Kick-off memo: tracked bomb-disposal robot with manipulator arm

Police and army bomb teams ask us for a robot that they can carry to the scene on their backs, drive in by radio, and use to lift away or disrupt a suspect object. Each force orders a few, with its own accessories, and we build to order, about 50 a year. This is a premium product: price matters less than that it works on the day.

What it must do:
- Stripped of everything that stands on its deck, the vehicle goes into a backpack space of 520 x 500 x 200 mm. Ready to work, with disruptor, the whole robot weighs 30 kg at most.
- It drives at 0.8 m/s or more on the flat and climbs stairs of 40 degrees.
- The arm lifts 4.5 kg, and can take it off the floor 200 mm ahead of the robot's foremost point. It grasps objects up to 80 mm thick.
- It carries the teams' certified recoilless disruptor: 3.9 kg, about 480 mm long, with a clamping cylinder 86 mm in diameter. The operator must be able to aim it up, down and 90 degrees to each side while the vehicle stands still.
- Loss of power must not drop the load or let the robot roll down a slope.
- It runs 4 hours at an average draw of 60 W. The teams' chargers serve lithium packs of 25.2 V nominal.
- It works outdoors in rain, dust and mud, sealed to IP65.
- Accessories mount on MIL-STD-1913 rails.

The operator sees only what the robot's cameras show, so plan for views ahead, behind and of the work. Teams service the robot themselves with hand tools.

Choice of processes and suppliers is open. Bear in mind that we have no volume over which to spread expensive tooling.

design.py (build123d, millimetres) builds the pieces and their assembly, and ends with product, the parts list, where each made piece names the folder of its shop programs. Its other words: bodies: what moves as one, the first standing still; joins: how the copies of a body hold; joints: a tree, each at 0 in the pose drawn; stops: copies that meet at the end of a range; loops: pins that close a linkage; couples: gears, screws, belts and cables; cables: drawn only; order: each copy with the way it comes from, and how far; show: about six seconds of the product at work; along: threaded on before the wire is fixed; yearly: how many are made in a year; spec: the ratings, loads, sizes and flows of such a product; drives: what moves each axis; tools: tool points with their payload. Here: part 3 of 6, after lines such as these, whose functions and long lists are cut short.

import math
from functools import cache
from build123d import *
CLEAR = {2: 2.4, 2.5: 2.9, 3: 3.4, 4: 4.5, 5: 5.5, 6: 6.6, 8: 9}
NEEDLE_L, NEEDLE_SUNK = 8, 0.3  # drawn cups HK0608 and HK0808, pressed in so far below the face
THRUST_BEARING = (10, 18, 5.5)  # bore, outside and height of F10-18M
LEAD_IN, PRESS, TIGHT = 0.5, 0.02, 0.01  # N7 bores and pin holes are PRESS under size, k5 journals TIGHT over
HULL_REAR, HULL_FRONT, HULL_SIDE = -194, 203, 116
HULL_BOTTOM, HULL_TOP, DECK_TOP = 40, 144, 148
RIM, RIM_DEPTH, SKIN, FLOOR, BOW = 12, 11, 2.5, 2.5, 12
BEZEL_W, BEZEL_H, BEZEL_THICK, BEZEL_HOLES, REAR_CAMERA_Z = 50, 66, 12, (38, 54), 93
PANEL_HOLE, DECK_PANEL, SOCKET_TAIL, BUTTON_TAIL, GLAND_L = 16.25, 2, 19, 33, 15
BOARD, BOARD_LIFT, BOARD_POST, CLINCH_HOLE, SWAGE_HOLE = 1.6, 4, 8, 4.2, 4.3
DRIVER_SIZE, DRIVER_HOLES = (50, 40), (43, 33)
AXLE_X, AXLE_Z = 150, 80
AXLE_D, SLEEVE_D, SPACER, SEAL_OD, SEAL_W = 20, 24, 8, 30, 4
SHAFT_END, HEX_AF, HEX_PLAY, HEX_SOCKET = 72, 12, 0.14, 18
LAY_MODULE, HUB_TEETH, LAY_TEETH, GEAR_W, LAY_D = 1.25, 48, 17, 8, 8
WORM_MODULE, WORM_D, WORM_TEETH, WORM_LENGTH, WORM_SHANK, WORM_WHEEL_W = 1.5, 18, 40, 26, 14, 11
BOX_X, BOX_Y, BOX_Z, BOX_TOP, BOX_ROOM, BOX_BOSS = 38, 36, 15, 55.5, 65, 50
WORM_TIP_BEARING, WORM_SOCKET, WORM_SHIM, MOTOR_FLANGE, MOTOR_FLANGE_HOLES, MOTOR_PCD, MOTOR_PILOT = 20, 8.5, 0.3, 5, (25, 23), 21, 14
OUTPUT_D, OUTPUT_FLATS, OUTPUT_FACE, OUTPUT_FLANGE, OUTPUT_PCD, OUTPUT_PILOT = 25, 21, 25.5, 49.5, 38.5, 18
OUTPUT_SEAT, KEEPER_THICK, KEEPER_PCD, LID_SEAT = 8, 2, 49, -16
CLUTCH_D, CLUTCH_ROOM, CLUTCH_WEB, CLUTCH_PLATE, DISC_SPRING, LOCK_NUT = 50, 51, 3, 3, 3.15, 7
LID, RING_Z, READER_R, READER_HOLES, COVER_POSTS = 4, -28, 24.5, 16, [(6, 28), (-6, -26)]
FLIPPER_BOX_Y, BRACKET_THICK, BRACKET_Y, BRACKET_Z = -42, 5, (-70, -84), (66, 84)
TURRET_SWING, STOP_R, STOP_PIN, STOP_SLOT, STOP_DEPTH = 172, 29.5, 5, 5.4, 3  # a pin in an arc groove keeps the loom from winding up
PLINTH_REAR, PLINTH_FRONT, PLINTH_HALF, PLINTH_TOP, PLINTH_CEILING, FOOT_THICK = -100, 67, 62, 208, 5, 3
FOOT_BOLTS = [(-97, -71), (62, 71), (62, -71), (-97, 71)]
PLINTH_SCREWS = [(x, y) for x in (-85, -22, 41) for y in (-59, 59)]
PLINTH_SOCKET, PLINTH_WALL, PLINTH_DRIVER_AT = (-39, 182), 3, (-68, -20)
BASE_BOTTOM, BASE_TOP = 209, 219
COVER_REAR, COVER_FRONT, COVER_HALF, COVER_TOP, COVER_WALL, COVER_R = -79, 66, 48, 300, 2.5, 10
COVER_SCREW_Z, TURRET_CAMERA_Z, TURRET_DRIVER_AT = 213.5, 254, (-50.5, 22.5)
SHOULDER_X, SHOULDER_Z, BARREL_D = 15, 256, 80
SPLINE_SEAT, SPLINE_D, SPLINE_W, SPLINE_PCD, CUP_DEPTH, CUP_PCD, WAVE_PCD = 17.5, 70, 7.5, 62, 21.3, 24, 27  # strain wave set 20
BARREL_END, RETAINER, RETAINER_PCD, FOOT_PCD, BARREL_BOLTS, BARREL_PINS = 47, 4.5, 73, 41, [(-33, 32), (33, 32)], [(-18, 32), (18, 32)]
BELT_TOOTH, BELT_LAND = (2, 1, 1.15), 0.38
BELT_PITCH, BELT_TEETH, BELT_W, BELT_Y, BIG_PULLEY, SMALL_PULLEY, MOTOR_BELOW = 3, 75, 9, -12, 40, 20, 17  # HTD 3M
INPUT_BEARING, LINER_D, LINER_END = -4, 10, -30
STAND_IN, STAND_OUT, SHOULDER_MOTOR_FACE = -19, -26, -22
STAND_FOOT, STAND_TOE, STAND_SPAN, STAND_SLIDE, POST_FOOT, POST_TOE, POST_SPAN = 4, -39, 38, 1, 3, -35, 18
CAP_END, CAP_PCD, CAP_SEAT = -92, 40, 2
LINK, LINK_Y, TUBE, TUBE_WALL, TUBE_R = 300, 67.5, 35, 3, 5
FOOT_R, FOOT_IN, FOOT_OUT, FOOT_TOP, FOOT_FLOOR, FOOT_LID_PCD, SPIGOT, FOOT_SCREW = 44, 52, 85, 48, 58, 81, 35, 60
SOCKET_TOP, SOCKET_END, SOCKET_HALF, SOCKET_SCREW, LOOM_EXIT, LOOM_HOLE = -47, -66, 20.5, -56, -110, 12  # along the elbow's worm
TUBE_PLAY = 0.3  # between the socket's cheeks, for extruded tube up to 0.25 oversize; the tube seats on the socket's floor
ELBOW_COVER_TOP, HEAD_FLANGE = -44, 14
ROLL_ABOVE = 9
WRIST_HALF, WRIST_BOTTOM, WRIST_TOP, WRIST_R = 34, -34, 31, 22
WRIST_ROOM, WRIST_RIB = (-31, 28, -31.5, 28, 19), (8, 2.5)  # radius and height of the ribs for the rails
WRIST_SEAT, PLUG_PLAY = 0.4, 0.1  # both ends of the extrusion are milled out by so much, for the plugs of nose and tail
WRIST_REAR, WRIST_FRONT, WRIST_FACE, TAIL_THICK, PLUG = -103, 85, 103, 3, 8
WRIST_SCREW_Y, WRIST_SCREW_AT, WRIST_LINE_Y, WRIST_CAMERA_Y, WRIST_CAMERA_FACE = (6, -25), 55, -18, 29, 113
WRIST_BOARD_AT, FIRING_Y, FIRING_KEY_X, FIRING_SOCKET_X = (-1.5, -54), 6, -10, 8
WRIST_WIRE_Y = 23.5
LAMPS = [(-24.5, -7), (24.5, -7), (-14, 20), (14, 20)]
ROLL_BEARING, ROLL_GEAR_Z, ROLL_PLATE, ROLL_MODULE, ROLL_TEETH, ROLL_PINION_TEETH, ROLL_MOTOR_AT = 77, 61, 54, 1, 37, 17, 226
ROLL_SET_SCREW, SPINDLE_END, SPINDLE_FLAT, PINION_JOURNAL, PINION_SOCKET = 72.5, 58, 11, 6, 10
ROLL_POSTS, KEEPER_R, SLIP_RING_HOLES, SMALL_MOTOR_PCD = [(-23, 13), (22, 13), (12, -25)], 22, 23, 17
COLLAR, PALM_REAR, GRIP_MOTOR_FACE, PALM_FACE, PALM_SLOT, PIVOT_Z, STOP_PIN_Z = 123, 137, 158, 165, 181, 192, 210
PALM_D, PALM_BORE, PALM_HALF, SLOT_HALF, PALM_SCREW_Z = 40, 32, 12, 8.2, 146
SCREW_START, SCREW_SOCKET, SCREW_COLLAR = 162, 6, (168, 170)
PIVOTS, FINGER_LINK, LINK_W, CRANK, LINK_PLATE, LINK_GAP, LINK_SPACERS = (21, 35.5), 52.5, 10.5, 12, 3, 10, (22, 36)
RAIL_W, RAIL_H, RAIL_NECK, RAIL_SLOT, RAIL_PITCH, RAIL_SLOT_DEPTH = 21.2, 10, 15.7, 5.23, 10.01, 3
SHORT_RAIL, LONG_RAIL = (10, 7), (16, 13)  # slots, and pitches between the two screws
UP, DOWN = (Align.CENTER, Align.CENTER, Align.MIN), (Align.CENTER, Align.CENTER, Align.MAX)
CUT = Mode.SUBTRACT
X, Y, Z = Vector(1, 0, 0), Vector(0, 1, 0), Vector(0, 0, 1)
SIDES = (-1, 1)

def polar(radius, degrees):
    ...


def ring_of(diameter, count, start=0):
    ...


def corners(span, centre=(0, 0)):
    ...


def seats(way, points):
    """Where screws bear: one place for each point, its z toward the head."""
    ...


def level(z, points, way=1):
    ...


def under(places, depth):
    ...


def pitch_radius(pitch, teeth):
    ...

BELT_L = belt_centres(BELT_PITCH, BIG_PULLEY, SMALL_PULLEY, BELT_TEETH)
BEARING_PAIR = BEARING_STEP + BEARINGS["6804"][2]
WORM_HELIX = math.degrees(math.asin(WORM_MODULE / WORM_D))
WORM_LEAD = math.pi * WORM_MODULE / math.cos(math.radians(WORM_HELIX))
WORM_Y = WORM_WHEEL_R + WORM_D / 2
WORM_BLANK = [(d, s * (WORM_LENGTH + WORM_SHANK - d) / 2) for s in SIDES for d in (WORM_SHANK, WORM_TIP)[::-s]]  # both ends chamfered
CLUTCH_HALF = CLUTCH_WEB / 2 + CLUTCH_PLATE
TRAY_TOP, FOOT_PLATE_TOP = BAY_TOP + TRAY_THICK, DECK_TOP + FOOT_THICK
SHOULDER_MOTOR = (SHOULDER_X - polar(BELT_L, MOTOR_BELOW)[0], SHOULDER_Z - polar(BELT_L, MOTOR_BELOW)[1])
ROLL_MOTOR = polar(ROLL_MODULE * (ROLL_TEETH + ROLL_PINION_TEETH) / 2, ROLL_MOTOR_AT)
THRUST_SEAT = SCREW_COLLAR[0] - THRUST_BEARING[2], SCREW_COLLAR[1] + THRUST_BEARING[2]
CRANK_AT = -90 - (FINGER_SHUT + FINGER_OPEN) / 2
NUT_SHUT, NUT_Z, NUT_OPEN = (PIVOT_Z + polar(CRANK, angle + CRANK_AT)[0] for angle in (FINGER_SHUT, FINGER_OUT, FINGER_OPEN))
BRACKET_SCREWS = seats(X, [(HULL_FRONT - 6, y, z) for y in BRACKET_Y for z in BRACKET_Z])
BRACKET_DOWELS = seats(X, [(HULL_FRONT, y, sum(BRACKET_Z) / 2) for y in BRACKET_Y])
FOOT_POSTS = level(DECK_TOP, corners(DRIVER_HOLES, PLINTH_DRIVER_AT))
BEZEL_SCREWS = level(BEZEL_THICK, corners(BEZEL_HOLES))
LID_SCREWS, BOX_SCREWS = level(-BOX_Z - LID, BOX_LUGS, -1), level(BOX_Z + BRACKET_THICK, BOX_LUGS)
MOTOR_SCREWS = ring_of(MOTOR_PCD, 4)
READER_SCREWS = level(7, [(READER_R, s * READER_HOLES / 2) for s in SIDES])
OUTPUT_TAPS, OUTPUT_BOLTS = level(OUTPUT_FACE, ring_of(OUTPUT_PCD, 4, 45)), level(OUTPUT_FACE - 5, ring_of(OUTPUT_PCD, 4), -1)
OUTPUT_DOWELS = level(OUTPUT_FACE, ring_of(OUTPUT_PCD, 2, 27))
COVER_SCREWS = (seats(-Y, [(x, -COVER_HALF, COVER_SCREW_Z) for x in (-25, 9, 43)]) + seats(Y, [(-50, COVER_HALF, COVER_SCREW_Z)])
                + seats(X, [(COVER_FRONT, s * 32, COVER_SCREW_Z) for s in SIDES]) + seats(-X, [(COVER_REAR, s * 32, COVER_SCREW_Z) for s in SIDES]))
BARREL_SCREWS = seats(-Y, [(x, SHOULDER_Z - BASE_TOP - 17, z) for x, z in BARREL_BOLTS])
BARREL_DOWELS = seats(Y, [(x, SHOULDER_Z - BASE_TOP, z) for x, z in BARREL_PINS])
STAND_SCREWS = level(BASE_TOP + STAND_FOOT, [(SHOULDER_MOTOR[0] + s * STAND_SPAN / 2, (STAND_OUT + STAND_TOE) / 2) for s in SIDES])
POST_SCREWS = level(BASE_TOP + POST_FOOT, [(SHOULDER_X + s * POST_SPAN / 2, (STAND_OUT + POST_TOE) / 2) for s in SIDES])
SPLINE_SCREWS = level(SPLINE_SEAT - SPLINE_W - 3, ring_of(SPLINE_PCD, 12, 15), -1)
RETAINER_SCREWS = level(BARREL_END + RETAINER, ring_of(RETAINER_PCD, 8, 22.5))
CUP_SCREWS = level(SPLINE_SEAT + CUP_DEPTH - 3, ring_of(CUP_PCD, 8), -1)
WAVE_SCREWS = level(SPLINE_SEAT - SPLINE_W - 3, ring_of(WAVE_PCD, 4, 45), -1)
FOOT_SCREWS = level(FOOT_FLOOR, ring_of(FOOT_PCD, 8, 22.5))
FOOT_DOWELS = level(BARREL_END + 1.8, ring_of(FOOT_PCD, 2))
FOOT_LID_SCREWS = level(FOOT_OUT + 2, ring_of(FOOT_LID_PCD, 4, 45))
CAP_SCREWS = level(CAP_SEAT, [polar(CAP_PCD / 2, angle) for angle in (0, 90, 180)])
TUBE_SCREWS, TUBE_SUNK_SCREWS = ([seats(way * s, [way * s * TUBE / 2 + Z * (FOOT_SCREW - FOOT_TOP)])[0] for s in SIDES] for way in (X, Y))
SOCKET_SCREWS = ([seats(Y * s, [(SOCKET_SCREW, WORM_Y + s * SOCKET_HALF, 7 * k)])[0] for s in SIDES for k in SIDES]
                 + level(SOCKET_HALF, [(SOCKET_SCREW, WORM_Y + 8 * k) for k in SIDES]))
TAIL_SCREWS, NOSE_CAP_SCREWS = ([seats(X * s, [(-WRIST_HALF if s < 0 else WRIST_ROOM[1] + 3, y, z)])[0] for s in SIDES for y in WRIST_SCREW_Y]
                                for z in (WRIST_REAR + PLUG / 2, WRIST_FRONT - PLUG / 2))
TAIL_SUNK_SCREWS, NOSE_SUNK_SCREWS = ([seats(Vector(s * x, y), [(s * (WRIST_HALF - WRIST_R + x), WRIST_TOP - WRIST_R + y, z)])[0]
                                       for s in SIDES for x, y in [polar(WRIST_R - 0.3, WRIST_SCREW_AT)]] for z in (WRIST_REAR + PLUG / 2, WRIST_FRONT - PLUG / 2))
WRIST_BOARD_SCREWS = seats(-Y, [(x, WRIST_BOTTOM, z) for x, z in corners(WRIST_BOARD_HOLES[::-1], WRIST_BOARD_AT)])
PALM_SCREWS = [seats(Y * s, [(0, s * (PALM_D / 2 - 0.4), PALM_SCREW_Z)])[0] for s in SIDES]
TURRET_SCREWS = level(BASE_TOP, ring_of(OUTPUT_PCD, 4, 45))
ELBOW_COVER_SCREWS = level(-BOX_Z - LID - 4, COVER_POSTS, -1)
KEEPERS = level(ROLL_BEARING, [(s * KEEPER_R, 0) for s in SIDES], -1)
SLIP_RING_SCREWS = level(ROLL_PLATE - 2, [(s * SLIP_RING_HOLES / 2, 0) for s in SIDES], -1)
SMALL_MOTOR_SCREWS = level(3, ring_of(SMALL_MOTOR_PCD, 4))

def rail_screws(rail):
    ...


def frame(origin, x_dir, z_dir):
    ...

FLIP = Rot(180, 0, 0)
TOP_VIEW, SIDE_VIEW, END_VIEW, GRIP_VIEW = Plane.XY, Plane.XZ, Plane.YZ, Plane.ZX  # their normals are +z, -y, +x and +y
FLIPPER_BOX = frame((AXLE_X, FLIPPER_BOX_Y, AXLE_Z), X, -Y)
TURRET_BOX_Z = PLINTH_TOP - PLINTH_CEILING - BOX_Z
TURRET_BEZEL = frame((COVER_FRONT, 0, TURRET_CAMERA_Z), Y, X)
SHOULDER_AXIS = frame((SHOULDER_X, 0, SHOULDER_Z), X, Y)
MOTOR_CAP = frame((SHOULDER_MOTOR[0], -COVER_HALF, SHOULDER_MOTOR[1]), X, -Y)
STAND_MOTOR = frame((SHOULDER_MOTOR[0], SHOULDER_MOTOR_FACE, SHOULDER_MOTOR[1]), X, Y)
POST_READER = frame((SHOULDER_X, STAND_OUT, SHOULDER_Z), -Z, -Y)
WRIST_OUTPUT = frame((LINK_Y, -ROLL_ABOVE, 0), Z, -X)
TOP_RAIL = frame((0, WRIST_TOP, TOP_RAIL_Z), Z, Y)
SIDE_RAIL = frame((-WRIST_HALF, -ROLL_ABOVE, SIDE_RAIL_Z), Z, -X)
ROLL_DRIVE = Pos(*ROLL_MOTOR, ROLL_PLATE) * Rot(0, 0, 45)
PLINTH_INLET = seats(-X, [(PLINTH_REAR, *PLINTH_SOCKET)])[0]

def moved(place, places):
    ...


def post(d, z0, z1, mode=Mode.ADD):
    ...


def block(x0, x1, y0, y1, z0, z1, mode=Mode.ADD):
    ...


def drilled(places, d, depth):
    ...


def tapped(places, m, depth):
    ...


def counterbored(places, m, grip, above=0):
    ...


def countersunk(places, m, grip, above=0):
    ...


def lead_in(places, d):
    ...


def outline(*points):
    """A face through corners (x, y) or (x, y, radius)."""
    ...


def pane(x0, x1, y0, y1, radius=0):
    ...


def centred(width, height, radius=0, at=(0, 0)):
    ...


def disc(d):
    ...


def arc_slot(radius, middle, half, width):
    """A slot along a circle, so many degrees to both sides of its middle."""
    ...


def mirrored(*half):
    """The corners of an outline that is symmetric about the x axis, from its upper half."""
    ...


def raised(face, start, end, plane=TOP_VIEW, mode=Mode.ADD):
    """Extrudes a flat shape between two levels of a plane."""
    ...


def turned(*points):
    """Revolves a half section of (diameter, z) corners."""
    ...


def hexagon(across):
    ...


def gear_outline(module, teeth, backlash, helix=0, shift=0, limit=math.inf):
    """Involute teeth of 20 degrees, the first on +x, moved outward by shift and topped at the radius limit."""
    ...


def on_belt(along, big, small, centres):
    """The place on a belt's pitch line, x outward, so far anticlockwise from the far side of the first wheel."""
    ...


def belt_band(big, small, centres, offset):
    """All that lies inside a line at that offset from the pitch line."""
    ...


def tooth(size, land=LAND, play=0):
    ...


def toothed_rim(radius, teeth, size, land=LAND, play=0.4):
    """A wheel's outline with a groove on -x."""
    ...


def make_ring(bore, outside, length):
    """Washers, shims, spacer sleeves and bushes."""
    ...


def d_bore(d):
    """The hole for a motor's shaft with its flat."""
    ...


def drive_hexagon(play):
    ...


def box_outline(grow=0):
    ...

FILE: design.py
@cache
def make_worm():
    """Single start, right hand; a groove faces +x at z = 0. It slides on the motor's shaft, so its thrust, 1.8 kN when the clutch slips,
    stays in two angular contact bearings, which face each other and take 4 kN each."""
    big, small = 12 + TIGHT, 8  # bearing journals, k5
    root, flank, collar = WORM_D / 2 - 1.25 * WORM_MODULE, math.tan(math.radians(20)), 6 + WORM_SHIM - BOX_X
    narrow, wide = WORM_LEAD / 4 - 1.25 * WORM_MODULE * flank, WORM_LEAD / 4 + 2 * flank
    with BuildPart(mode=Mode.PRIVATE) as groove:
        with BuildLine() as path:
            Helix(WORM_LEAD, WORM_LEAD, WORM_D / 2)
        with BuildSketch(Plane.XZ):
            Polygon((root, -narrow), (WORM_D / 2 + 2, -wide), (WORM_D / 2 + 2, wide), (root, narrow), align=None)
        sweep(path=path.wire(), is_frenet=True)
    with BuildPart() as worm:
        turned((0, -BOX_X), (11, -BOX_X), (big, LEAD_IN - BOX_X), (big, collar), (WORM_SHANK, collar), *WORM_BLANK, (WORM_SHANK, WORM_TIP_BEARING - 1),
               (12, WORM_TIP_BEARING), (small, WORM_TIP_BEARING), (small, WORM_TIP_BEARING + 6.5), (7, WORM_TIP_BEARING + 7), (0, WORM_TIP_BEARING + 7))
        for turn in range(-3, 3):
            add(Pos(0, 0, turn * WORM_LEAD) * groove.part, mode=CUT)
        raised(Rot(0, 0, 180) * d_bore(6), -BOX_X, WORM_SOCKET - BOX_X, mode=CUT)
        post(5, -BOX_X, WORM_SOCKET + 3 - BOX_X, CUT)
    return worm.part


@cache
def make_worm_wheel():
    """Throated, so that it touches the worm along a line: 420 MPa at 45 N m. Each section's teeth stand out by as much as the worm falls back there."""
    sections = []
    for z in (k * WORM_WHEEL_W / 4 for k in range(-2, 3)):
        shift, twist = math.hypot(WORM_D / 2, z) - WORM_D / 2, math.degrees(math.atan(2 * z / WORM_D)) / WORM_TEETH
        sections.append(Pos(0, 0, z) * Rot(0, 0, twist) * gear_outline(WORM_MODULE, WORM_TEETH, 0.15 + 0.2 * shift, WORM_HELIX, shift, BOX_ROOM / 2 - 0.4))
    with BuildPart() as wheel:
        loft(sections, ruled=True)
        for s in SIDES:
            post(CLUTCH_ROOM, s * CLUTCH_WEB / 2, s * WORM_WHEEL_W, CUT)
        post(OUTPUT_D + 0.05, -CLUTCH_WEB, CLUTCH_WEB, CUT)
    return wheel.part


@cache
def make_clutch_plate():
    with BuildPart() as plate:
        post(CLUTCH_D, 0, CLUTCH_PLATE)
        raised(disc(OUTPUT_D + 0.3) & centred(OUTPUT_FLATS + 0.3, CLUTCH_D), 0, CLUTCH_PLATE, mode=CUT)
    return plate.part


def make_clutch_spacer():
    return make_ring(OUTPUT_D + 0.05, 32, OUTPUT_SEAT - CLUTCH_HALF)


@cache
def make_disc_spring():
    """DIN 2093 A 50, 4.1 high when free. Pressed as drawn, it gives 13.6 kN, and the greased plates slip on the wheel at about 54 N m."""
    with BuildPart() as spring:
        turned((25.4, 0), (27, 0), (50, DISC_SPRING - 3), (50, DISC_SPRING), (48, DISC_SPRING), (25.4, 3))
    return spring.part


@cache
def make_lock_nut():
    with BuildPart() as nut:
        post(38, 0, LOCK_NUT)
        post(OUTPUT_D, 0, LOCK_NUT, CUT)
        with PolarLocations(19, 4):
            block(-2, 2, -2.5, 2.5, 0, LOCK_NUT, CUT)
    return nut.part


@cache
def make_output_shaft():
    shoulder, flange = OUTPUT_SEAT + 8, OUTPUT_FACE - 5
    with BuildPart() as shaft:
        turned((0, RING_Z), (19, RING_Z), (20, RING_Z + LEAD_IN), (20, LID_SEAT), (OUTPUT_D, LID_SEAT), (OUTPUT_D, shoulder), (28, shoulder), (28, flange),  # M25 x 1.5 at its end
               (OUTPUT_FLANGE, flange), (OUTPUT_FLANGE, OUTPUT_FACE), (OUTPUT_PILOT - 0.04, OUTPUT_FACE), (OUTPUT_PILOT - 0.04, OUTPUT_FACE + 1.5),
               (OUTPUT_PILOT - 1, OUTPUT_FACE + 2), (0, OUTPUT_FACE + 2))
        for s in SIDES:
            block(s * OUTPUT_FLATS / 2, s * 15, -10, 10, LID_SEAT, CLUTCH_HALF + 1, CUT)
        raised(drive_hexagon(HEX_PLAY), RING_Z, 0, mode=CUT)
        post(HEX_AF + 2.5, 0, OUTPUT_FACE + 2, CUT)  # leaves the cross shaft free to bend toward the half shaft
        drilled(OUTPUT_TAPS, 4, 5)  # M4
        countersunk(OUTPUT_BOLTS, 4, 5)
        drilled(OUTPUT_DOWELS, 4 - PRESS, 5)
    return shaft.part


@cache
def make_encoder_reader():
    with BuildPart() as reader:
        raised(centred(10, READER_HOLES + 6, 1, (READER_R, 0)), 0, 7)
        raised(centred(10, 8, 1, (READER_R, 0)), 7, 9)
        drilled(READER_SCREWS, CLEAR[2.5], 7)
    return reader.part


def make_flipper_bracket():
    """Two dowels hold its bore in line with the carriers' bores."""
    wall = HULL_FRONT - RIM - AXLE_X
    feet = moved(FLIPPER_BOX.inverse(), under(BRACKET_SCREWS, RIM - 6))
    with BuildPart() as bracket:
        raised(outline((-BOX_X, 26, 6), (-BOX_X, -BOX_Y + 1, 20), (wall, -BOX_Y + 1, 12), (wall, 26, 3)), BOX_Z, BOX_Z + BRACKET_THICK)
        block(wall - 8, wall, -21, 11, BOX_Z, BOX_Z + 33)
        post(BOX_BOSS, BOX_Z, BOX_Z + BRACKET_THICK, CUT)
        countersunk(BOX_SCREWS, 4, BRACKET_THICK)
        drilled(feet, 4, 8)  # M4
        drilled(moved(FLIPPER_BOX.inverse(), under(BRACKET_DOWELS, RIM)), 4.03, 8)
    return bracket.part


# ==== plinth and turret: x and y from the turret's axis, z from the floor
def plinth_outline(side, end, radius):
    front, half = PLINTH_FRONT - end, PLINTH_HALF - side
    return outline(*mirrored((PLINTH_REAR + end, half, radius), (PLINTH_FRONT - 17 - end, half, 8), (front, half - 16, radius)))


def make_plinth():
    with BuildPart() as plinth:
        raised(plinth_outline(0, 0, 4), FOOT_PLATE_TOP, PLINTH_TOP)
        room = plinth_outline(6, PLINTH_WALL, 7.2) + [centred(50, 2 * PLINTH_HALF - 5, 7.2, (x, 0)) for x in (-53.5, 9.5)]
        raised(room, FOOT_PLATE_TOP, PLINTH_TOP - PLINTH_CEILING, mode=CUT)
        raised(pane(-90, -44, -50, 50, 7.2), PLINTH_TOP - PLINTH_CEILING, PLINTH_TOP - 2.5, mode=CUT)
        post(BOX_BOSS, PLINTH_TOP - PLINTH_CEILING, PLINTH_TOP, CUT)
        raised(arc_slot(STOP_R, 0, TURRET_SWING - math.degrees((STOP_SLOT - STOP_PIN) / 2 / STOP_R), STOP_SLOT), PLINTH_TOP - STOP_DEPTH, PLINTH_TOP, mode=CUT)
        countersunk(moved(Pos(0, 0, TURRET_BOX_Z), BOX_SCREWS), 4, PLINTH_CEILING)
        tapped(level(FOOT_PLATE_TOP, PLINTH_SCREWS, -1), 3, 8)
        drilled([PLINTH_INLET], PANEL_HOLE, PLINTH_WALL)
    return plinth.part


def make_foot_plate():
    with BuildPart() as plate:
        raised(plinth_outline(-1, -1, 5), DECK_TOP, FOOT_PLATE_TOP)
        for x, y in FOOT_BOLTS:
            root = (x + math.copysign(26, -x), math.copysign(PLINTH_HALF - 22, y))
            with BuildSketch(Plane.XY.offset(DECK_TOP)):
                SlotCenterPoint(((x + root[0]) / 2, (y + root[1]) / 2), (x, y), 20)
            extrude(amount=FOOT_THICK)
        drilled(level(FOOT_PLATE_TOP, FOOT_BOLTS), CLEAR[6], FOOT_THICK)
        countersunk(level(DECK_TOP, PLINTH_SCREWS, -1), 3, FOOT_THICK)
        drilled(under(FOOT_POSTS, -FOOT_THICK), CLINCH_HOLE, FOOT_THICK)
    return plate.part


def cover_plan(inset):
    return pane(COVER_REAR + inset, COVER_FRONT - inset, inset - COVER_HALF, COVER_HALF - inset, COVER_R - inset)


def make_turret_base():
    flange = TURRET_BOX_Z + OUTPUT_FACE
    with BuildPart() as base:
        raised(cover_plan(COVER_WALL + 0.2), BASE_BOTTOM, BASE_TOP)
        post(OUTPUT_FLANGE + 1, BASE_BOTTOM, flange, CUT)
        post(OUTPUT_PILOT, flange, BASE_TOP, CUT)
        lead_in(level(flange, [(0, 0)], -1), OUTPUT_PILOT)
        for x0, x1, y0, y1 in ((-70, -30, -15, 1), (-66, -35, 7, 38), (-62, -36, -40, -29), (35, 56, -38, 20), (-22, 0, -39, -29)):
            raised(pane(x0, x1, y0, y1, 3.5), BASE_TOP - 7, BASE_TOP, mode=CUT)
        countersunk(TURRET_SCREWS, 4, BASE_TOP - flange)
        drilled(moved(Pos(0, 0, BASE_TOP - OUTPUT_FACE), OUTPUT_DOWELS), 4.03, BASE_TOP - flange)
        tapped(under(STAND_SCREWS, STAND_FOOT), 4, 6.3)
        tapped(under(POST_SCREWS, POST_FOOT), 3, 6)
        drilled(moved(SHOULDER_AXIS, [place * FLIP for place in BARREL_DOWELS]) + level(BASE_TOP, [(STOP_R, 0)]), 5 - PRESS, BASE_TOP - BASE_BOTTOM)
        drilled(moved(SHOULDER_AXIS, under(BARREL_SCREWS, 17)), 6, BASE_TOP - BASE_BOTTOM)  # M6
        tapped(level(BASE_TOP, corners(DRIVER_HOLES, TURRET_DRIVER_AT)), 3, 5.5)
        tapped(under(COVER_SCREWS, COVER_WALL + 0.2), 3, 6)
    return base.part


def make_shoulder_cover():
    def shell(inset, mode):
        with BuildPart(mode=Mode.PRIVATE) as form:
            raised(cover_plan(inset), BASE_BOTTOM, COVER_TOP - inset)
            fillet(form.faces().sort_by(Axis.Z)[-1].edges(), COVER_R - inset - 0.5)
        add(form.part, mode=mode)

    def slot(x, z, d, start, end):
        raised(outline((x - d / 2, 0), (x + d / 2, 0), (x + d / 2, z + d / 2, d / 2), (x - d / 2, z + d / 2, d / 2)), start, end, SIDE_VIEW, CUT)

    with BuildPart() as cover:
        shell(0, Mode.ADD)
        shell(COVER_WALL, CUT)
        with Locations(*moved(TURRET_BEZEL, under(BEZEL_SCREWS, BEZEL_THICK))):
            post(9, -7, -1)
        with Locations(*moved(MOTOR_CAP, under(CAP_SCREWS, CAP_SEAT))):
            post(6, -8.5, -1)
        slot(SHOULDER_X, SHOULDER_Z, BARREL_D + 0.4, -COVER_HALF, 7 - COVER_HALF)
        slot(*SHOULDER_MOTOR, 27, COVER_HALF - 4, COVER_HALF)
        drilled(moved(TURRET_BEZEL, under(BEZEL_SCREWS, BEZEL_THICK)), 4, 7)  # M3 inserts
        drilled(moved(MOTOR_CAP, under(CAP_SCREWS, CAP_SEAT)), 1.7, 8.5)
        drilled([TURRET_BEZEL], 5, COVER_WALL)
        drilled(COVER_SCREWS, CLEAR[3], COVER_WALL)
    return cover.part


def make_motor_cap():
    end = -CAP_END - COVER_HALF
    with BuildPart() as cap:
        turned((27, 0), (48, 0), (48, 1.5), (34, 1.5, 6.5), (34, 16), (31, 21), (30, 21), (30, end - 9), (31, end - 9), (31, end - 1), (29, end), (24, end), (24, end - 0.6),
               (0, end - 0.6), (0, end - 2.5), (27, end - 2.5))
        drilled(CAP_SCREWS, 2.4, CAP_SEAT)
        drilled(under(CAP_SCREWS, -7), 5, 7)
    return cap.part


# ==== shoulder: z along its axis, y down
def make_shoulder_housing():
    half, foot, seat = BARREL_D / 2, SHOULDER_Z - BASE_TOP, BARREL_END - 8
    with BuildPart() as housing:
        raised(outline((-half, foot), (-half, -half, half), (half, -half, half), (half, foot)), SPLINE_SEAT - 3, BARREL_END)
        post(SPLINE_D, SPLINE_SEAT - 3, SPLINE_SEAT, CUT)
        post(53, SPLINE_SEAT, seat, CUT)
        post(59, seat - 2, seat, CUT)
        post(66, seat, BARREL_END, CUT)  # crossed roller seat, H7
        lead_in(level(BARREL_END, [(0, 0)]), 66)
        tapped(under(SPLINE_SCREWS, SPLINE_W + 3), 3, 6.5)
        tapped(under(RETAINER_SCREWS, RETAINER), 2.5, 6.5)
        drilled(BARREL_DOWELS, 5.03, 7)
        counterbored(BARREL_SCREWS, 6, 17)
        raised(Sketch([centred(23, 11.2, 5.5, (x + math.copysign(6, x), z)) for x, z in BARREL_BOLTS]), 17 - foot, half, SIDE_VIEW, CUT)
    return housing.part


def make_retainer():
    with BuildPart() as retainer:
        post(BARREL_D, BARREL_END, BARREL_END + RETAINER)
        post(62, BARREL_END, BARREL_END + RETAINER, CUT)  # the seal's seat
        lead_in(level(BARREL_END + RETAINER, [(0, 0)]), 62)
        countersunk(RETAINER_SCREWS, 2.5, RETAINER)
    return retainer.part


def make_shoulder_hub():
    cup, seat, end = SPLINE_SEAT + CUP_DEPTH, BARREL_END - 8, BARREL_END + 1.8
    with BuildPart() as hub:
        turned((LINER_D + 0.03, cup), (32, cup), (32, cup - 1.3), (55, cup - 1.3), (55, seat), (50, seat), (50, end - LEAD_IN), (49, end), (LINER_D + 0.03, end))
        drilled(under(CUP_SCREWS, 3), 5, end - cup)  # M5
        drilled(under(FOOT_SCREWS, FOOT_FLOOR - end), 4, 12)  # M4
        drilled(FOOT_DOWELS, 5 - PRESS, 6)
    return hub.part


def make_circular_spline():
    with BuildPart() as spline:
        post(SPLINE_D - 0.02, SPLINE_SEAT - SPLINE_W, SPLINE_SEAT)
        post(51.6, SPLINE_SEAT - SPLINE_W, SPLINE_SEAT, CUT)
        drilled(under(SPLINE_SCREWS, 3), 3.5, SPLINE_W)
    return spline.part


def make_flexspline():
    mouth, face = SPLINE_SEAT - SPLINE_W, SPLINE_SEAT + CUP_DEPTH
    with BuildPart() as cup:
        turned((50, mouth + 0.3), (51.2, mouth + 0.3), (51.2, face - 2.3), (31.96, face - 2.3), (31.96, face), (16, face), (16, face - 3), (50, face - 3))
        drilled(CUP_SCREWS, CLEAR[5], 3)
    return cup.part


def make_wave_generator():
    with BuildPart() as generator:
        post(49.6, SPLINE_SEAT - SPLINE_W, SPLINE_SEAT)
        post(15, SPLINE_SEAT - SPLINE_W, SPLINE_SEAT, CUT)
        drilled(under(WAVE_SCREWS, 3), 3, SPLINE_W)
    return generator.part


def make_input_shaft():
    face, start = SPLINE_SEAT - SPLINE_W, BELT_Y - 6
    with BuildPart() as shaft:
        turned((11, start), (14, start), (15, start + LEAD_IN), (15, face - 4), (17.5, face - 4), (17.5, face - 3), (36, face - 3), (36, face), (14.96, face),
               (14.96, face + 2.5), (14, face + 3), (11, face + 3))
        countersunk(WAVE_SCREWS, 3, 3)
    return shaft.part


def make_input_cover():
    face = SPLINE_SEAT - SPLINE_W
    with BuildPart() as cover:
        turned((21, INPUT_BEARING - 1.5), (30, INPUT_BEARING - 1.5), (30, 2), (54, 2), (54, face - 3), (73, face - 3), (73, face + 2), (SPLINE_D + 0.04, face + 2),
               (SPLINE_D + 0.04, face), (51, face), (51, face - 3.6), (25, face - 3.6), (24.03, face - 4.1), (24.03, INPUT_BEARING), (21, INPUT_BEARING))  # 6802 seats, for retaining compound
        drilled(SPLINE_SCREWS, CLEAR[3], 3)
    return cover.part


def make_liner():
    with BuildPart() as liner:
        post(LINER_D, LINER_END, BARREL_END + 1.8)
        post(LINER_D - 2, LINER_END, BARREL_END + 1.8, CUT)
    return liner.part


def make_pulley(teeth, bore):
    radius = pitch_radius(BELT_PITCH, teeth)
    with BuildPart() as pulley:
        raised(toothed_rim(radius, teeth, BELT_TOOTH, BELT_LAND, 0.1), -5, 5)
        for s in SIDES:
            post(2 * radius + 3, 5 * s, 6 * s)
        post(bore + 2.8, 6, INPUT_BEARING - BELT_Y if teeth == BIG_PULLEY else 6.5)
        post(bore + 0.02, -6, 8, CUT)
        drilled(seats(X, [(radius, 0, 0)]), 3, radius)
    return pulley.part


def make_shoulder_belt():
    big, small = pitch_radius(BELT_PITCH, BIG_PULLEY), pitch_radius(BELT_PITCH, SMALL_PULLEY)
    with BuildPart() as belt:
        raised(belt_band(big, small, BELT_L, 0.8) - belt_band(big, small, BELT_L, -BELT_LAND), -BELT_W / 2, BELT_W / 2)
        raised(Sketch([on_belt(k * BELT_PITCH, big, small, BELT_L) * tooth(BELT_TOOTH, BELT_LAND) for k in range(BELT_TEETH)]), -BELT_W / 2, BELT_W / 2)
    return belt.part


def make_motor_stand():
    """Its pulley is put into the belt before it is screwed down; it is then drawn back in its slots."""
    (x, z), half = SHOULDER_MOTOR, STAND_SPAN / 2 + 6
    with BuildPart() as stand:
        raised(outline((x - half, BASE_TOP), (x + half, BASE_TOP), (x + half, BASE_TOP + STAND_FOOT), (x + 14, z + 16, 12), (x - 14, z + 16, 12), (x - half, BASE_TOP + STAND_FOOT)),
               -STAND_IN, -STAND_OUT, SIDE_VIEW)
        block(x - half, x + half, STAND_TOE, STAND_OUT, BASE_TOP, BASE_TOP + STAND_FOOT)
        with Locations(STAND_MOTOR):
            post(26.1, STAND_OUT - SHOULDER_MOTOR_FACE, 0, CUT)
            post(MOTOR_PILOT, 0, 3, CUT)
        countersunk(moved(STAND_MOTOR, level(3, MOTOR_SCREWS)), 3, 3)
        raised(Sketch([place * centred(CLEAR[4] + 2 * STAND_SLIDE, CLEAR[4], 2.2) for place in STAND_SCREWS]), -STAND_FOOT, 0, mode=CUT)
    return stand.part


def make_reader_post():
    """Holds the shoulder's encoder reader under its ring; it goes on after the belt."""
    half = POST_SPAN / 2 + 4
    with BuildPart() as stand:
        block(SHOULDER_X - half, SHOULDER_X + half, STAND_OUT, STAND_IN, BASE_TOP, SHOULDER_Z - READER_R + 3)
        block(SHOULDER_X - half, SHOULDER_X + half, POST_TOE, STAND_OUT, BASE_TOP, BASE_TOP + POST_FOOT)
        drilled(moved(POST_READER, under(READER_SCREWS, 7)), 2.5, STAND_IN - STAND_OUT)  # M2.5
        drilled(POST_SCREWS, CLEAR[3], POST_FOOT)
    return stand.part


# ==== link
def make_link_foot():
    spigot, hub = TUBE - 2 * TUBE_WALL - 0.2, BARREL_END + 2
    top = frame((0, -FOOT_TOP, LINK_Y), X, -Y)
    with BuildPart() as foot:
        post(2 * FOOT_R, FOOT_IN, FOOT_OUT)
        raised(outline((-TUBE / 2 - 2, -FOOT_TOP, 2), (TUBE / 2 + 2, -FOOT_TOP, 2), polar(FOOT_R, -36), polar(FOOT_R, -144)), FOOT_IN, FOOT_OUT)
        raised(centred(spigot, spigot, TUBE_R - TUBE_WALL + 0.2), 0, SPIGOT, Plane(top))
        turned((0, BARREL_END), (53, BARREL_END), (54, BARREL_END + LEAD_IN), (54, FOOT_IN), (0, FOOT_IN))  # the seal runs here
        post(50.04, BARREL_END, hub, CUT)
        post(FOOT_LID_PCD - 6, FOOT_FLOOR, FOOT_OUT, CUT)
        post(LOOM_HOLE, hub, FOOT_FLOOR, CUT)
        drilled([top * Pos(0, 0, SPIGOT)], LOOM_HOLE, SPIGOT + 18)
        drilled(FOOT_SCREWS, CLEAR[4], FOOT_FLOOR - hub)
        drilled(level(FOOT_FLOOR, ring_of(FOOT_PCD, 2)), 5.03, FOOT_FLOOR - hub)
        tapped(under(FOOT_LID_SCREWS, 2), 3, 7)
        drilled(moved(top, under(TUBE_SCREWS, TUBE_WALL)), 4, 12)  # M4
        drilled(moved(top, under(TUBE_SUNK_SCREWS, TUBE_WALL)), 3, 12)  # M3
    return foot.part


def make_foot_lid():
    with BuildPart() as lid:
        post(2 * FOOT_R, FOOT_OUT, FOOT_OUT + 2)
        drilled(FOOT_LID_SCREWS, CLEAR[3], 2)
    return lid.part

def make_link_tube():
    """z runs up the link from the foot's shoulder."""
    top = LINK - FOOT_TOP
    head = Pos(WORM_Y, 0, top) * frame((0, 0, 0), Z, -Y)
    with BuildPart() as tube:
        raised(centred(TUBE, TUBE, TUBE_R) - centred(TUBE - 2 * TUBE_WALL, TUBE - 2 * TUBE_WALL, TUBE_R - TUBE_WALL), 0, top + SOCKET_TOP)
        drilled(TUBE_SCREWS, CLEAR[4], TUBE_WALL)
        countersunk(TUBE_SUNK_SCREWS, 3, TUBE_WALL)
        drilled(moved(head, under(SOCKET_SCREWS, SOCKET_HALF - TUBE / 2)), 3, TUBE_WALL)  # M3
        drilled(seats(Y, [(0, TUBE / 2, top + LOOM_EXIT)]), LOOM_HOLE, TUBE_WALL)
    return tube.part


def make_link_head():
    """In the frame of the elbow's worm box. One cheek runs up to the box and the other along it, so the neck is a channel."""
    # the socket lies round the tube, as the motor fills its inside
    low, high, inside = WORM_Y - SOCKET_HALF, WORM_Y + SOCKET_HALF, (TUBE + TUBE_PLAY) / 2
    with BuildPart() as head:
        raised(outline((SOCKET_END, high, 2), (SOCKET_END, low, 2), (-BOX_X - 8, low, 8), (-BOX_X, -BOX_Y, 18), (BOX_X, -BOX_Y, 22), (BOX_X, 25, 8), (HEAD_FLANGE + 6, high, 8)),
               BOX_Z, SOCKET_HALF)
        block(SOCKET_END + 2, -BOX_X - 0.3, low, WORM_Y - inside, -TUBE / 2, BOX_Z)
        block(SOCKET_END + 2, HEAD_FLANGE, WORM_Y + inside, high, -TUBE / 2, BOX_Z)
        raised(pane(SOCKET_END - 6, SOCKET_TOP + 6, WORM_Y - inside, WORM_Y + inside, 5.5), BOX_Z, TUBE / 2, mode=CUT)
        post(BOX_BOSS, BOX_Z, SOCKET_HALF, CUT)
        countersunk(BOX_SCREWS, 4, BRACKET_THICK, 1)
        countersunk(SOCKET_SCREWS, 3, SOCKET_HALF - TUBE / 2)
    return head.part


def make_elbow_cover():
    lid, face, wall = -BOX_Z - LID, -TUBE / 2, 2

    def shell(inset):
        with BuildPart(mode=Mode.PRIVATE) as form:
            raised(box_outline(-inset), ELBOW_COVER_TOP + inset, lid)
            slope = outline((14 - inset, ELBOW_COVER_TOP + inset / 2), (BOX_X, lid - 3 + 1.5 * inset), (BOX_X, ELBOW_COVER_TOP))
            raised(slope, -BOX_TOP, BOX_Y, SIDE_VIEW, CUT)
        return form.part

    with BuildPart() as cover:
        add(shell(0))
        block(SOCKET_END + 2, -BOX_X - 0.3, WORM_Y - SOCKET_HALF, WORM_Y + SOCKET_HALF, face - wall, face)  # closes the socket
        for half, grow, mode in ((TUBE / 2 - TUBE_R, 0, Mode.ADD), (TUBE / 2 - TUBE_R - wall, wall, CUT)):
            duct = outline((LOOM_EXIT - 14 + grow, face + grow), (LOOM_EXIT - 14 + grow, face - 6 + grow), (LOOM_EXIT + 2, face - 15 + grow), (-BOX_X + 4, face - 15 + grow),
                           (-BOX_X + 4, lid + grow), (-BOX_X - 0.3, lid + grow), (-BOX_X - 0.3, face + grow))
            raised(duct, -WORM_Y - half, -WORM_Y + half, SIDE_VIEW, mode)
        add(shell(wall - 0.1), mode=CUT)
        with Locations(*COVER_POSTS):
            post(10, ELBOW_COVER_TOP + 1, lid)
        counterbored(ELBOW_COVER_SCREWS, 3, 4, 25)
    return cover.part


def make_elbow_spacer():
    face = LINK_Y - WRIST_HALF
    with BuildPart() as spacer:
        turned((OUTPUT_PILOT, OUTPUT_FACE), (OUTPUT_FLANGE, OUTPUT_FACE), (OUTPUT_FLANGE, face), (OUTPUT_PILOT - 0.04, face), (OUTPUT_PILOT - 0.04, face + 1.5),
               (OUTPUT_PILOT - 1, face + 2), (LOOM_HOLE + 0.5, face + 2), (LOOM_HOLE + 0.5, OUTPUT_FACE + 2.5), (OUTPUT_PILOT, OUTPUT_FACE + 2.5))
        drilled(under(OUTPUT_BOLTS, 5), CLEAR[4], face - OUTPUT_FACE)
        drilled(under(OUTPUT_DOWELS, OUTPUT_FACE - face), 4.03, face - OUTPUT_FACE)
    return spacer.part


# ==== wrist
def wrist_outline():
    return outline((-WRIST_HALF, WRIST_BOTTOM, 5), (WRIST_HALF, WRIST_BOTTOM, 5), (WRIST_HALF, WRIST_TOP, WRIST_R), (-WRIST_HALF, WRIST_TOP, WRIST_R))


def wrist_seat(inset):
    """The housing's inside without its ribs."""
    x0, x1, y0, y1, radius = WRIST_ROOM
    return outline((x0 + inset, y0 + inset, 3 - inset), (x1 - inset, y0 + inset, 3 - inset), (x1 - inset, y1 - inset, radius - inset), (x0 + inset, y1 - inset, radius - inset))


def wrist_room(inset=0):
    radius, sunk = WRIST_RIB[0], WRIST_RIB[0] - WRIST_RIB[1]
    return wrist_seat(inset) - [Pos(at) * disc(2 * (radius + inset)) for at in ((WRIST_ROOM[0] - sunk, -ROLL_ABOVE), (0, WRIST_ROOM[3] + sunk))]


def wrist_section():
    return wrist_outline() - wrist_room() - Pos(-WRIST_HALF, WRIST_LINE_Y) * disc(1.2)


def wrist_plug(end, way, screws, sunk_screws):
    """What goes into one end of the housing, from the face at end."""
    with BuildPart(mode=Mode.PRIVATE) as plug:
        raised(wrist_seat(PLUG_PLAY - WRIST_SEAT), end, end + way * PLUG)
        chamfer(plug.faces().sort_by(Axis.Z)[-1 if way > 0 else 0].edges(), LEAD_IN)
        tapped(under(screws, 2), 3, 6.8)
        tapped(under(sunk_screws, 2), 3, 8.8)
    add(plug.part)


def make_wrist_housing():
    wall = WRIST_HALF - WRIST_ROOM[1]
    with BuildPart() as housing:
        raised(wrist_section(), WRIST_REAR, WRIST_FRONT)
        for start in (WRIST_REAR, WRIST_FRONT - PLUG - 0.5):
            raised(wrist_seat(-WRIST_SEAT), start, start + PLUG + 0.5, mode=CUT)
        raised(Sketch([pane(-26, 4, z0, z1, 6) for z0, z1 in ((WRIST_REAR + 14, -30), (30, WRIST_FRONT - 14))]), WRIST_HALF - 3, WRIST_HALF, END_VIEW, CUT)
        drilled(moved(WRIST_OUTPUT, level(LINK_Y - WRIST_HALF, [(0, 0)], -1)), OUTPUT_PILOT, wall)
        drilled(moved(WRIST_OUTPUT, under(OUTPUT_BOLTS, LINK_Y - WRIST_HALF - OUTPUT_FACE + 5)), 4, wall + 1)  # M4
        drilled(moved(WRIST_OUTPUT, [Pos(0, 0, LINK_Y - WRIST_HALF - OUTPUT_FACE) * place * FLIP for place in OUTPUT_DOWELS]), 4.03, 4)
        drilled([rail * seat for rail, size in ((TOP_RAIL, LONG_RAIL), (SIDE_RAIL, SHORT_RAIL)) for seat in under(rail_screws(size), RAIL_H - RAIL_SLOT_DEPTH)], 4, 7)  # M4
        counterbored(TAIL_SCREWS + NOSE_CAP_SCREWS, 3, 4, 4)
        countersunk(TAIL_SUNK_SCREWS + NOSE_SUNK_SCREWS, 3, wall, 0.3)
        countersunk(WRIST_BOARD_SCREWS, 3, WRIST_ROOM[2] - WRIST_BOTTOM)
    return housing.part


def make_wrist_tail():
    """The hatch behind which the wrist board's plugs lie."""
    with BuildPart() as tail:
        raised(wrist_outline(), WRIST_REAR - TAIL_THICK, WRIST_REAR)
        wrist_plug(WRIST_REAR, 1, TAIL_SCREWS, TAIL_SUNK_SCREWS)
        raised(pane(-21, 18, -28, 15, 5.5), WRIST_REAR, WRIST_REAR + PLUG, mode=CUT)
        for x, d in ((FIRING_KEY_X, 12.2), (FIRING_SOCKET_X, 10.2)):
            drilled(level(WRIST_REAR, [(x, FIRING_Y)]), d, TAIL_THICK)
    return tail.part


def make_firing_module():
    """A certified unit: only its outside is drawn, with its key taken out."""
    with BuildPart() as module:
        raised(pane(-19.5, 16.5, FIRING_Y - 8, FIRING_Y + 8, 5), 0, 28)
        for x, d in ((FIRING_KEY_X, 12), (FIRING_SOCKET_X, 10)):
            with Locations((x, FIRING_Y)):
                post(d, -TAIL_THICK - 5, 0)
        raised(centred(1.6, 6, 0, (FIRING_KEY_X, FIRING_Y)), -TAIL_THICK - 5, 0, mode=CUT)
    return module.part


def make_wrist_nose():
    lip = ROLL_BEARING + BEARING_PAIR
    with BuildPart() as nose:
        raised(wrist_outline(), WRIST_FRONT, WRIST_FACE)
        wrist_plug(WRIST_FRONT, -1, NOSE_CAP_SCREWS, NOSE_SUNK_SCREWS)
        with Locations((0, WRIST_CAMERA_Y)):
            post(20, WRIST_FRONT, WRIST_CAMERA_FACE)
        fillet([edge for edge in nose.edges().filter_by(Axis.Z) if abs(edge.center().Y - WRIST_TOP) < 0.01 and abs(edge.center().X) < 10], 2.6)
        with Locations((0, WRIST_CAMERA_Y)):
            post(14.05, WRIST_CAMERA_FACE - 14, WRIST_CAMERA_FACE, CUT)
        # flutes round the upper edge
        drilled(level(WRIST_FACE, [(s * (WRIST_HALF - WRIST_R + x), WRIST_TOP - WRIST_R + y) for s in SIDES for x, y in (polar(WRIST_R + 1.5, a) for a in (-22, 8, 38))]), 8, 12)
        post(37, ROLL_BEARING, lip, CUT)  # 6805 seats, H7
        post(35, lip, WRIST_FACE, CUT)
        lead_in(level(ROLL_BEARING, [(0, 0)], -1), 37)
        drilled(level(WRIST_FACE, LAMPS), 5.05, 9)
        drilled(level(WRIST_FACE, LAMPS), 3.2, WRIST_FACE - ROLL_BEARING)
        drilled(level(WRIST_FACE, [(0, WRIST_WIRE_Y)]), 2.6, WRIST_FACE - ROLL_BEARING)
        drilled(level(ROLL_BEARING, [ROLL_MOTOR], -1), PINION_JOURNAL + 4 - PRESS, 2 * NEEDLE_L + 1.5)  # HK0608 seats, R7
        tapped(level(ROLL_BEARING, ROLL_POSTS, -1), 3, 7)
        tapped(KEEPERS, 4, 8.5)
    return nose.part


def make_wrist_camera():
    with BuildPart() as camera:
        turned((0, 0), (14, 0), (14, 13), (10, 13), (10, 12), (0, 12))
    return camera.part


@cache
def make_standoff():
    with BuildPart() as standoff:
        raised(hexagon(5.5), 0, 20)
        post(3, -6, 0)
        post(3, 13, 20, CUT)
    return standoff.part


def make_roll_plate():
    with BuildPart() as plate:
        raised(wrist_room(0.7), ROLL_PLATE, ROLL_PLATE + 3)
        raised(Sketch([centred(32, 9, 3, (0, 17.5)), centred(8, 20, 3.5, (20.5, -7)), centred(6, 12, 2.5, (-22.5, -1))]), ROLL_PLATE, ROLL_PLATE + 3, mode=CUT)
        drilled(level(ROLL_PLATE + 3, [(0, 0), ROLL_MOTOR]), 10.1, 3)
        drilled(level(ROLL_PLATE + 3, ROLL_POSTS), CLEAR[3], 3)
        drilled(under(SLIP_RING_SCREWS, 2), 2.5, 3)  # M2.5
        countersunk(moved(ROLL_DRIVE, SMALL_MOTOR_SCREWS), 2.5, 3)
    return plate.part


def make_slip_ring():
    with BuildPart() as stator:
        post(12.5, ROLL_PLATE - 24, ROLL_PLATE)
        raised(centred(SLIP_RING_HOLES + 6, 12.5, 3), ROLL_PLATE - 2, ROLL_PLATE)
        post(8.2, ROLL_PLATE - 16, ROLL_PLATE, CUT)
        drilled(SLIP_RING_SCREWS, CLEAR[2.5], 2)
    return stator.part


def make_roll_inner_spacer():
    return make_ring(25.05, 28.5, SPACER)


def make_roll_outer_spacer():
    return make_ring(34, 36.9, SPACER)


def roll_gear_bore():
    return disc(25.03) - pane(-13, 13, SPINDLE_FLAT + 0.03, 13)


def make_roll_gear():
    """The flat in its bore carries the torque; the set screw only takes up the play."""
    with BuildPart() as gear:
        raised(gear_outline(ROLL_MODULE, ROLL_TEETH, 0.08), ROLL_GEAR_Z, ROLL_GEAR_Z + GEAR_W)
        turned((0, ROLL_GEAR_Z + GEAR_W), (33, ROLL_GEAR_Z + GEAR_W), (33, ROLL_BEARING - 1), (28.5, ROLL_BEARING - 1), (28.5, ROLL_BEARING), (0, ROLL_BEARING))
        raised(roll_gear_bore(), ROLL_GEAR_Z, ROLL_BEARING, mode=CUT)
        post(25.1, ROLL_BEARING - 1.5, ROLL_BEARING, CUT)
        lead_in(level(ROLL_BEARING, [(0, 0)]), 25.1)
        drilled(seats(Y, [(0, 16.5, ROLL_SET_SCREW)]), 4, 6)  # M4
    return gear.part


def make_roll_pinion():
    """It runs in two needle bearings in the nose, so the motor's shaft carries torque only."""
    start, shoulder, end = ROLL_PLATE + 3.6, ROLL_BEARING - 0.2, ROLL_BEARING + 2 * NEEDLE_L + 0.5
    with BuildPart() as pinion:
        turned((0, start), (12, start), (12, shoulder), (PINION_JOURNAL, shoulder), (PINION_JOURNAL, end - LEAD_IN), (PINION_JOURNAL - 1, end), (0, end))
        raised(gear_outline(ROLL_MODULE, ROLL_PINION_TEETH, 0.08), ROLL_GEAR_Z, ROLL_GEAR_Z + GEAR_W)
        raised(d_bore(4), start, start + PINION_SOCKET, mode=CUT)
        post(3, start, start + PINION_SOCKET + 2.5, CUT)
    return pinion.part


def make_spindle():
    """A circlip behind the gear keeps it in the wrist."""
    shoulder, end, groove = ROLL_BEARING + BEARING_PAIR, GRIP_MOTOR_FACE + 3, ROLL_GEAR_Z - 1.3
    with BuildPart() as spindle:
        turned((8.03, SPINDLE_END), (24, SPINDLE_END), (25, SPINDLE_END + LEAD_IN), (25, groove), (23.9, groove), (23.9, ROLL_GEAR_Z), (25, ROLL_GEAR_Z),  # DIN 471 groove
               (25, shoulder), (28, shoulder), (28, WRIST_FACE + 1), (36, WRIST_FACE + 1), (36, WRIST_FACE + 8),
               (31, WRIST_FACE + 8), (31, WRIST_FACE + 14), (34, WRIST_FACE + 14), (34, COLLAR), (38, COLLAR), (38, PALM_REAR), (PALM_BORE - 0.04, PALM_REAR),
               (PALM_BORE - 0.04, end - LEAD_IN), (PALM_BORE - 1, end), (26, end), (26, GRIP_MOTOR_FACE), (22.5, GRIP_MOTOR_FACE), (22.5, WRIST_FACE + 2), (8.03, WRIST_FACE + 2))
        block(-8, 8, SPINDLE_FLAT, 14, SPINDLE_END, ROLL_BEARING - 1, CUT)
        drilled(under(PALM_SCREWS, 3), 4, 7)  # M4
        with Locations(*[seats(Vector(spot), [(*spot, (COLLAR + PALM_REAR) / 2)])[0] for spot in ring_of(38, 4)]):  # for a pin spanner
            post(4.5, 0, -4, CUT)
            with Locations((0, 0, -4)):
                Cone(0, 4.5 / 2, 4.5 / 2 / math.tan(math.radians(59)), align=DOWN, mode=CUT)  # the drill's point
    return spindle.part


# ==== gripper: the fingers open along x
def make_grip_flange():
    with BuildPart() as flange:
        post(26.03, 0, 3)
        post(10.05, 0, 3, CUT)
        countersunk(SMALL_MOTOR_SCREWS, 2.5, 3)
    return flange.part


def make_palm():
    inner, outer = PIVOTS
    with BuildPart() as palm:
        turned((0, PALM_REAR), (PALM_D, PALM_REAR), (PALM_D, PALM_FACE), (0, PALM_FACE))
        raised(outline(*mirrored((PALM_FACE, PALM_D / 2), (PALM_FACE + 8, PALM_D / 2, 5.5), (PALM_FACE + 10, 33, 8), (PIVOT_Z - 7, outer + 6.5, 8), (PIVOT_Z + 9, outer + 6.5, 7),
                                 (STOP_PIN_Z + 1, 17, 14), (STOP_PIN_Z + 7, 8, 7))), -PALM_HALF, PALM_HALF, GRIP_VIEW)
        block(-50, 50, -SLOT_HALF, SLOT_HALF, PALM_SLOT, STOP_PIN_Z + 10, CUT)
        post(PALM_BORE, PALM_REAR, GRIP_MOTOR_FACE + 3.2, CUT)
        lead_in(level(PALM_REAR, [(0, 0)], -1), PALM_BORE)
        post(THRUST_BEARING[1], PALM_REAR, THRUST_SEAT[1], CUT)  # the thrust bearings' seat, H7
        post(11, PALM_REAR, PALM_SLOT, CUT)
        post(14, PALM_SLOT - SEAL_W, PALM_SLOT, CUT)  # the lead screw seal's seat
        lead_in(level(PALM_SLOT, [(0, 0)]), 14)
        drilled(seats(Y, [(s * x, PALM_HALF, PIVOT_Z) for s in SIDES for x in PIVOTS] + [(0, PALM_HALF, STOP_PIN_Z)]), 4 - PRESS, 2 * PALM_HALF)
        countersunk(PALM_SCREWS, 4, 5, 1)
    return palm.part


def make_lead_screw():
    """Its collar lies between two thrust bearings, which take 4 kN each."""
    start, (rear, front), end, journal = SCREW_START, SCREW_COLLAR, STOP_PIN_Z - 2.5, THRUST_BEARING[0] - 0.02
    with BuildPart() as screw:
        turned((0, start), (journal - 1, start), (journal, start + LEAD_IN), (journal, rear), (16, rear), (16, front), (journal, front), (journal, THRUST_SEAT[1]),
               (journal - 1, THRUST_SEAT[1] + LEAD_IN), (8, THRUST_SEAT[1] + LEAD_IN), (8, PALM_SLOT - LEAD_IN), (7, PALM_SLOT),  # the seal runs here
               (4.4, PALM_SLOT), (4.4, PALM_SLOT + 1.2), (6, PALM_SLOT + 1.2), (6, end - 0.6), (4.8, end), (0, end))  # M6 from the undercut on
        raised(d_bore(4), start, start + SCREW_SOCKET, mode=CUT)
        post(3, start, start + SCREW_SOCKET + 2.5, CUT)
    return screw.part


def make_palm_spacer():
    """Backs the rear thrust bearing; it is faced to leave the lead screw no end play."""
    return make_ring(11, THRUST_BEARING[1] - 0.1, THRUST_SEAT[0] - GRIP_MOTOR_FACE - 3)


def make_grip_nut():
    """The forks at its ends drive the cranks."""
    half = LINK_GAP / 2 - 0.1
    with BuildPart() as nut:
        raised(outline(*mirrored((-5, 14), (-2.03, 14), (-2.03, 6.5, 1.6), (2.03, 6.5, 1.6), (2.03, 14), (6, 14), (6, 5.5, 1.6), (STOP_PIN_Z - 2 - NUT_OPEN, 5.5))),
               -half, half, GRIP_VIEW)
        post(6, -5, 15, CUT)  # M6
    return nut.part


def make_link_plate(crank):
    """x from the palm's pin to the finger's."""
    pins = [(0, 0), (FINGER_LINK, 0)]
    with BuildPart() as plate:
        with BuildSketch():
            SlotCenterPoint((FINGER_LINK / 2, 0), (0, 0), LINK_W)
            if crank:
                SlotCenterPoint(polar(CRANK / 2, CRANK_AT), (0, 0), 9)
        extrude(amount=LINK_PLATE)
        drilled(level(LINK_PLATE, pins), 4.03, LINK_PLATE)
        drilled(level(LINK_PLATE, [(x, 0) for x in LINK_SPACERS]), 4, LINK_PLATE)
        if crank:
            drilled(level(LINK_PLATE, [polar(CRANK, CRANK_AT)]), 4 - PRESS, LINK_PLATE)
    return plate.part


@cache
def make_crank_plate():
    return make_link_plate(True)


@cache
def make_outer_link_plate():
    return make_link_plate(False)


@cache
def make_link_spacer():
    inner, outer = LINK_GAP / 2, LINK_GAP / 2 + LINK_PLATE
    with BuildPart() as spacer:
        turned((0, -outer), (3.4, -outer), (4.03, 0.3 - outer), (4.03, -inner), (7, -inner), (7, inner), (4.03, inner), (4.03, outer - 0.3), (3.4, outer), (0, outer))
    return spacer.part
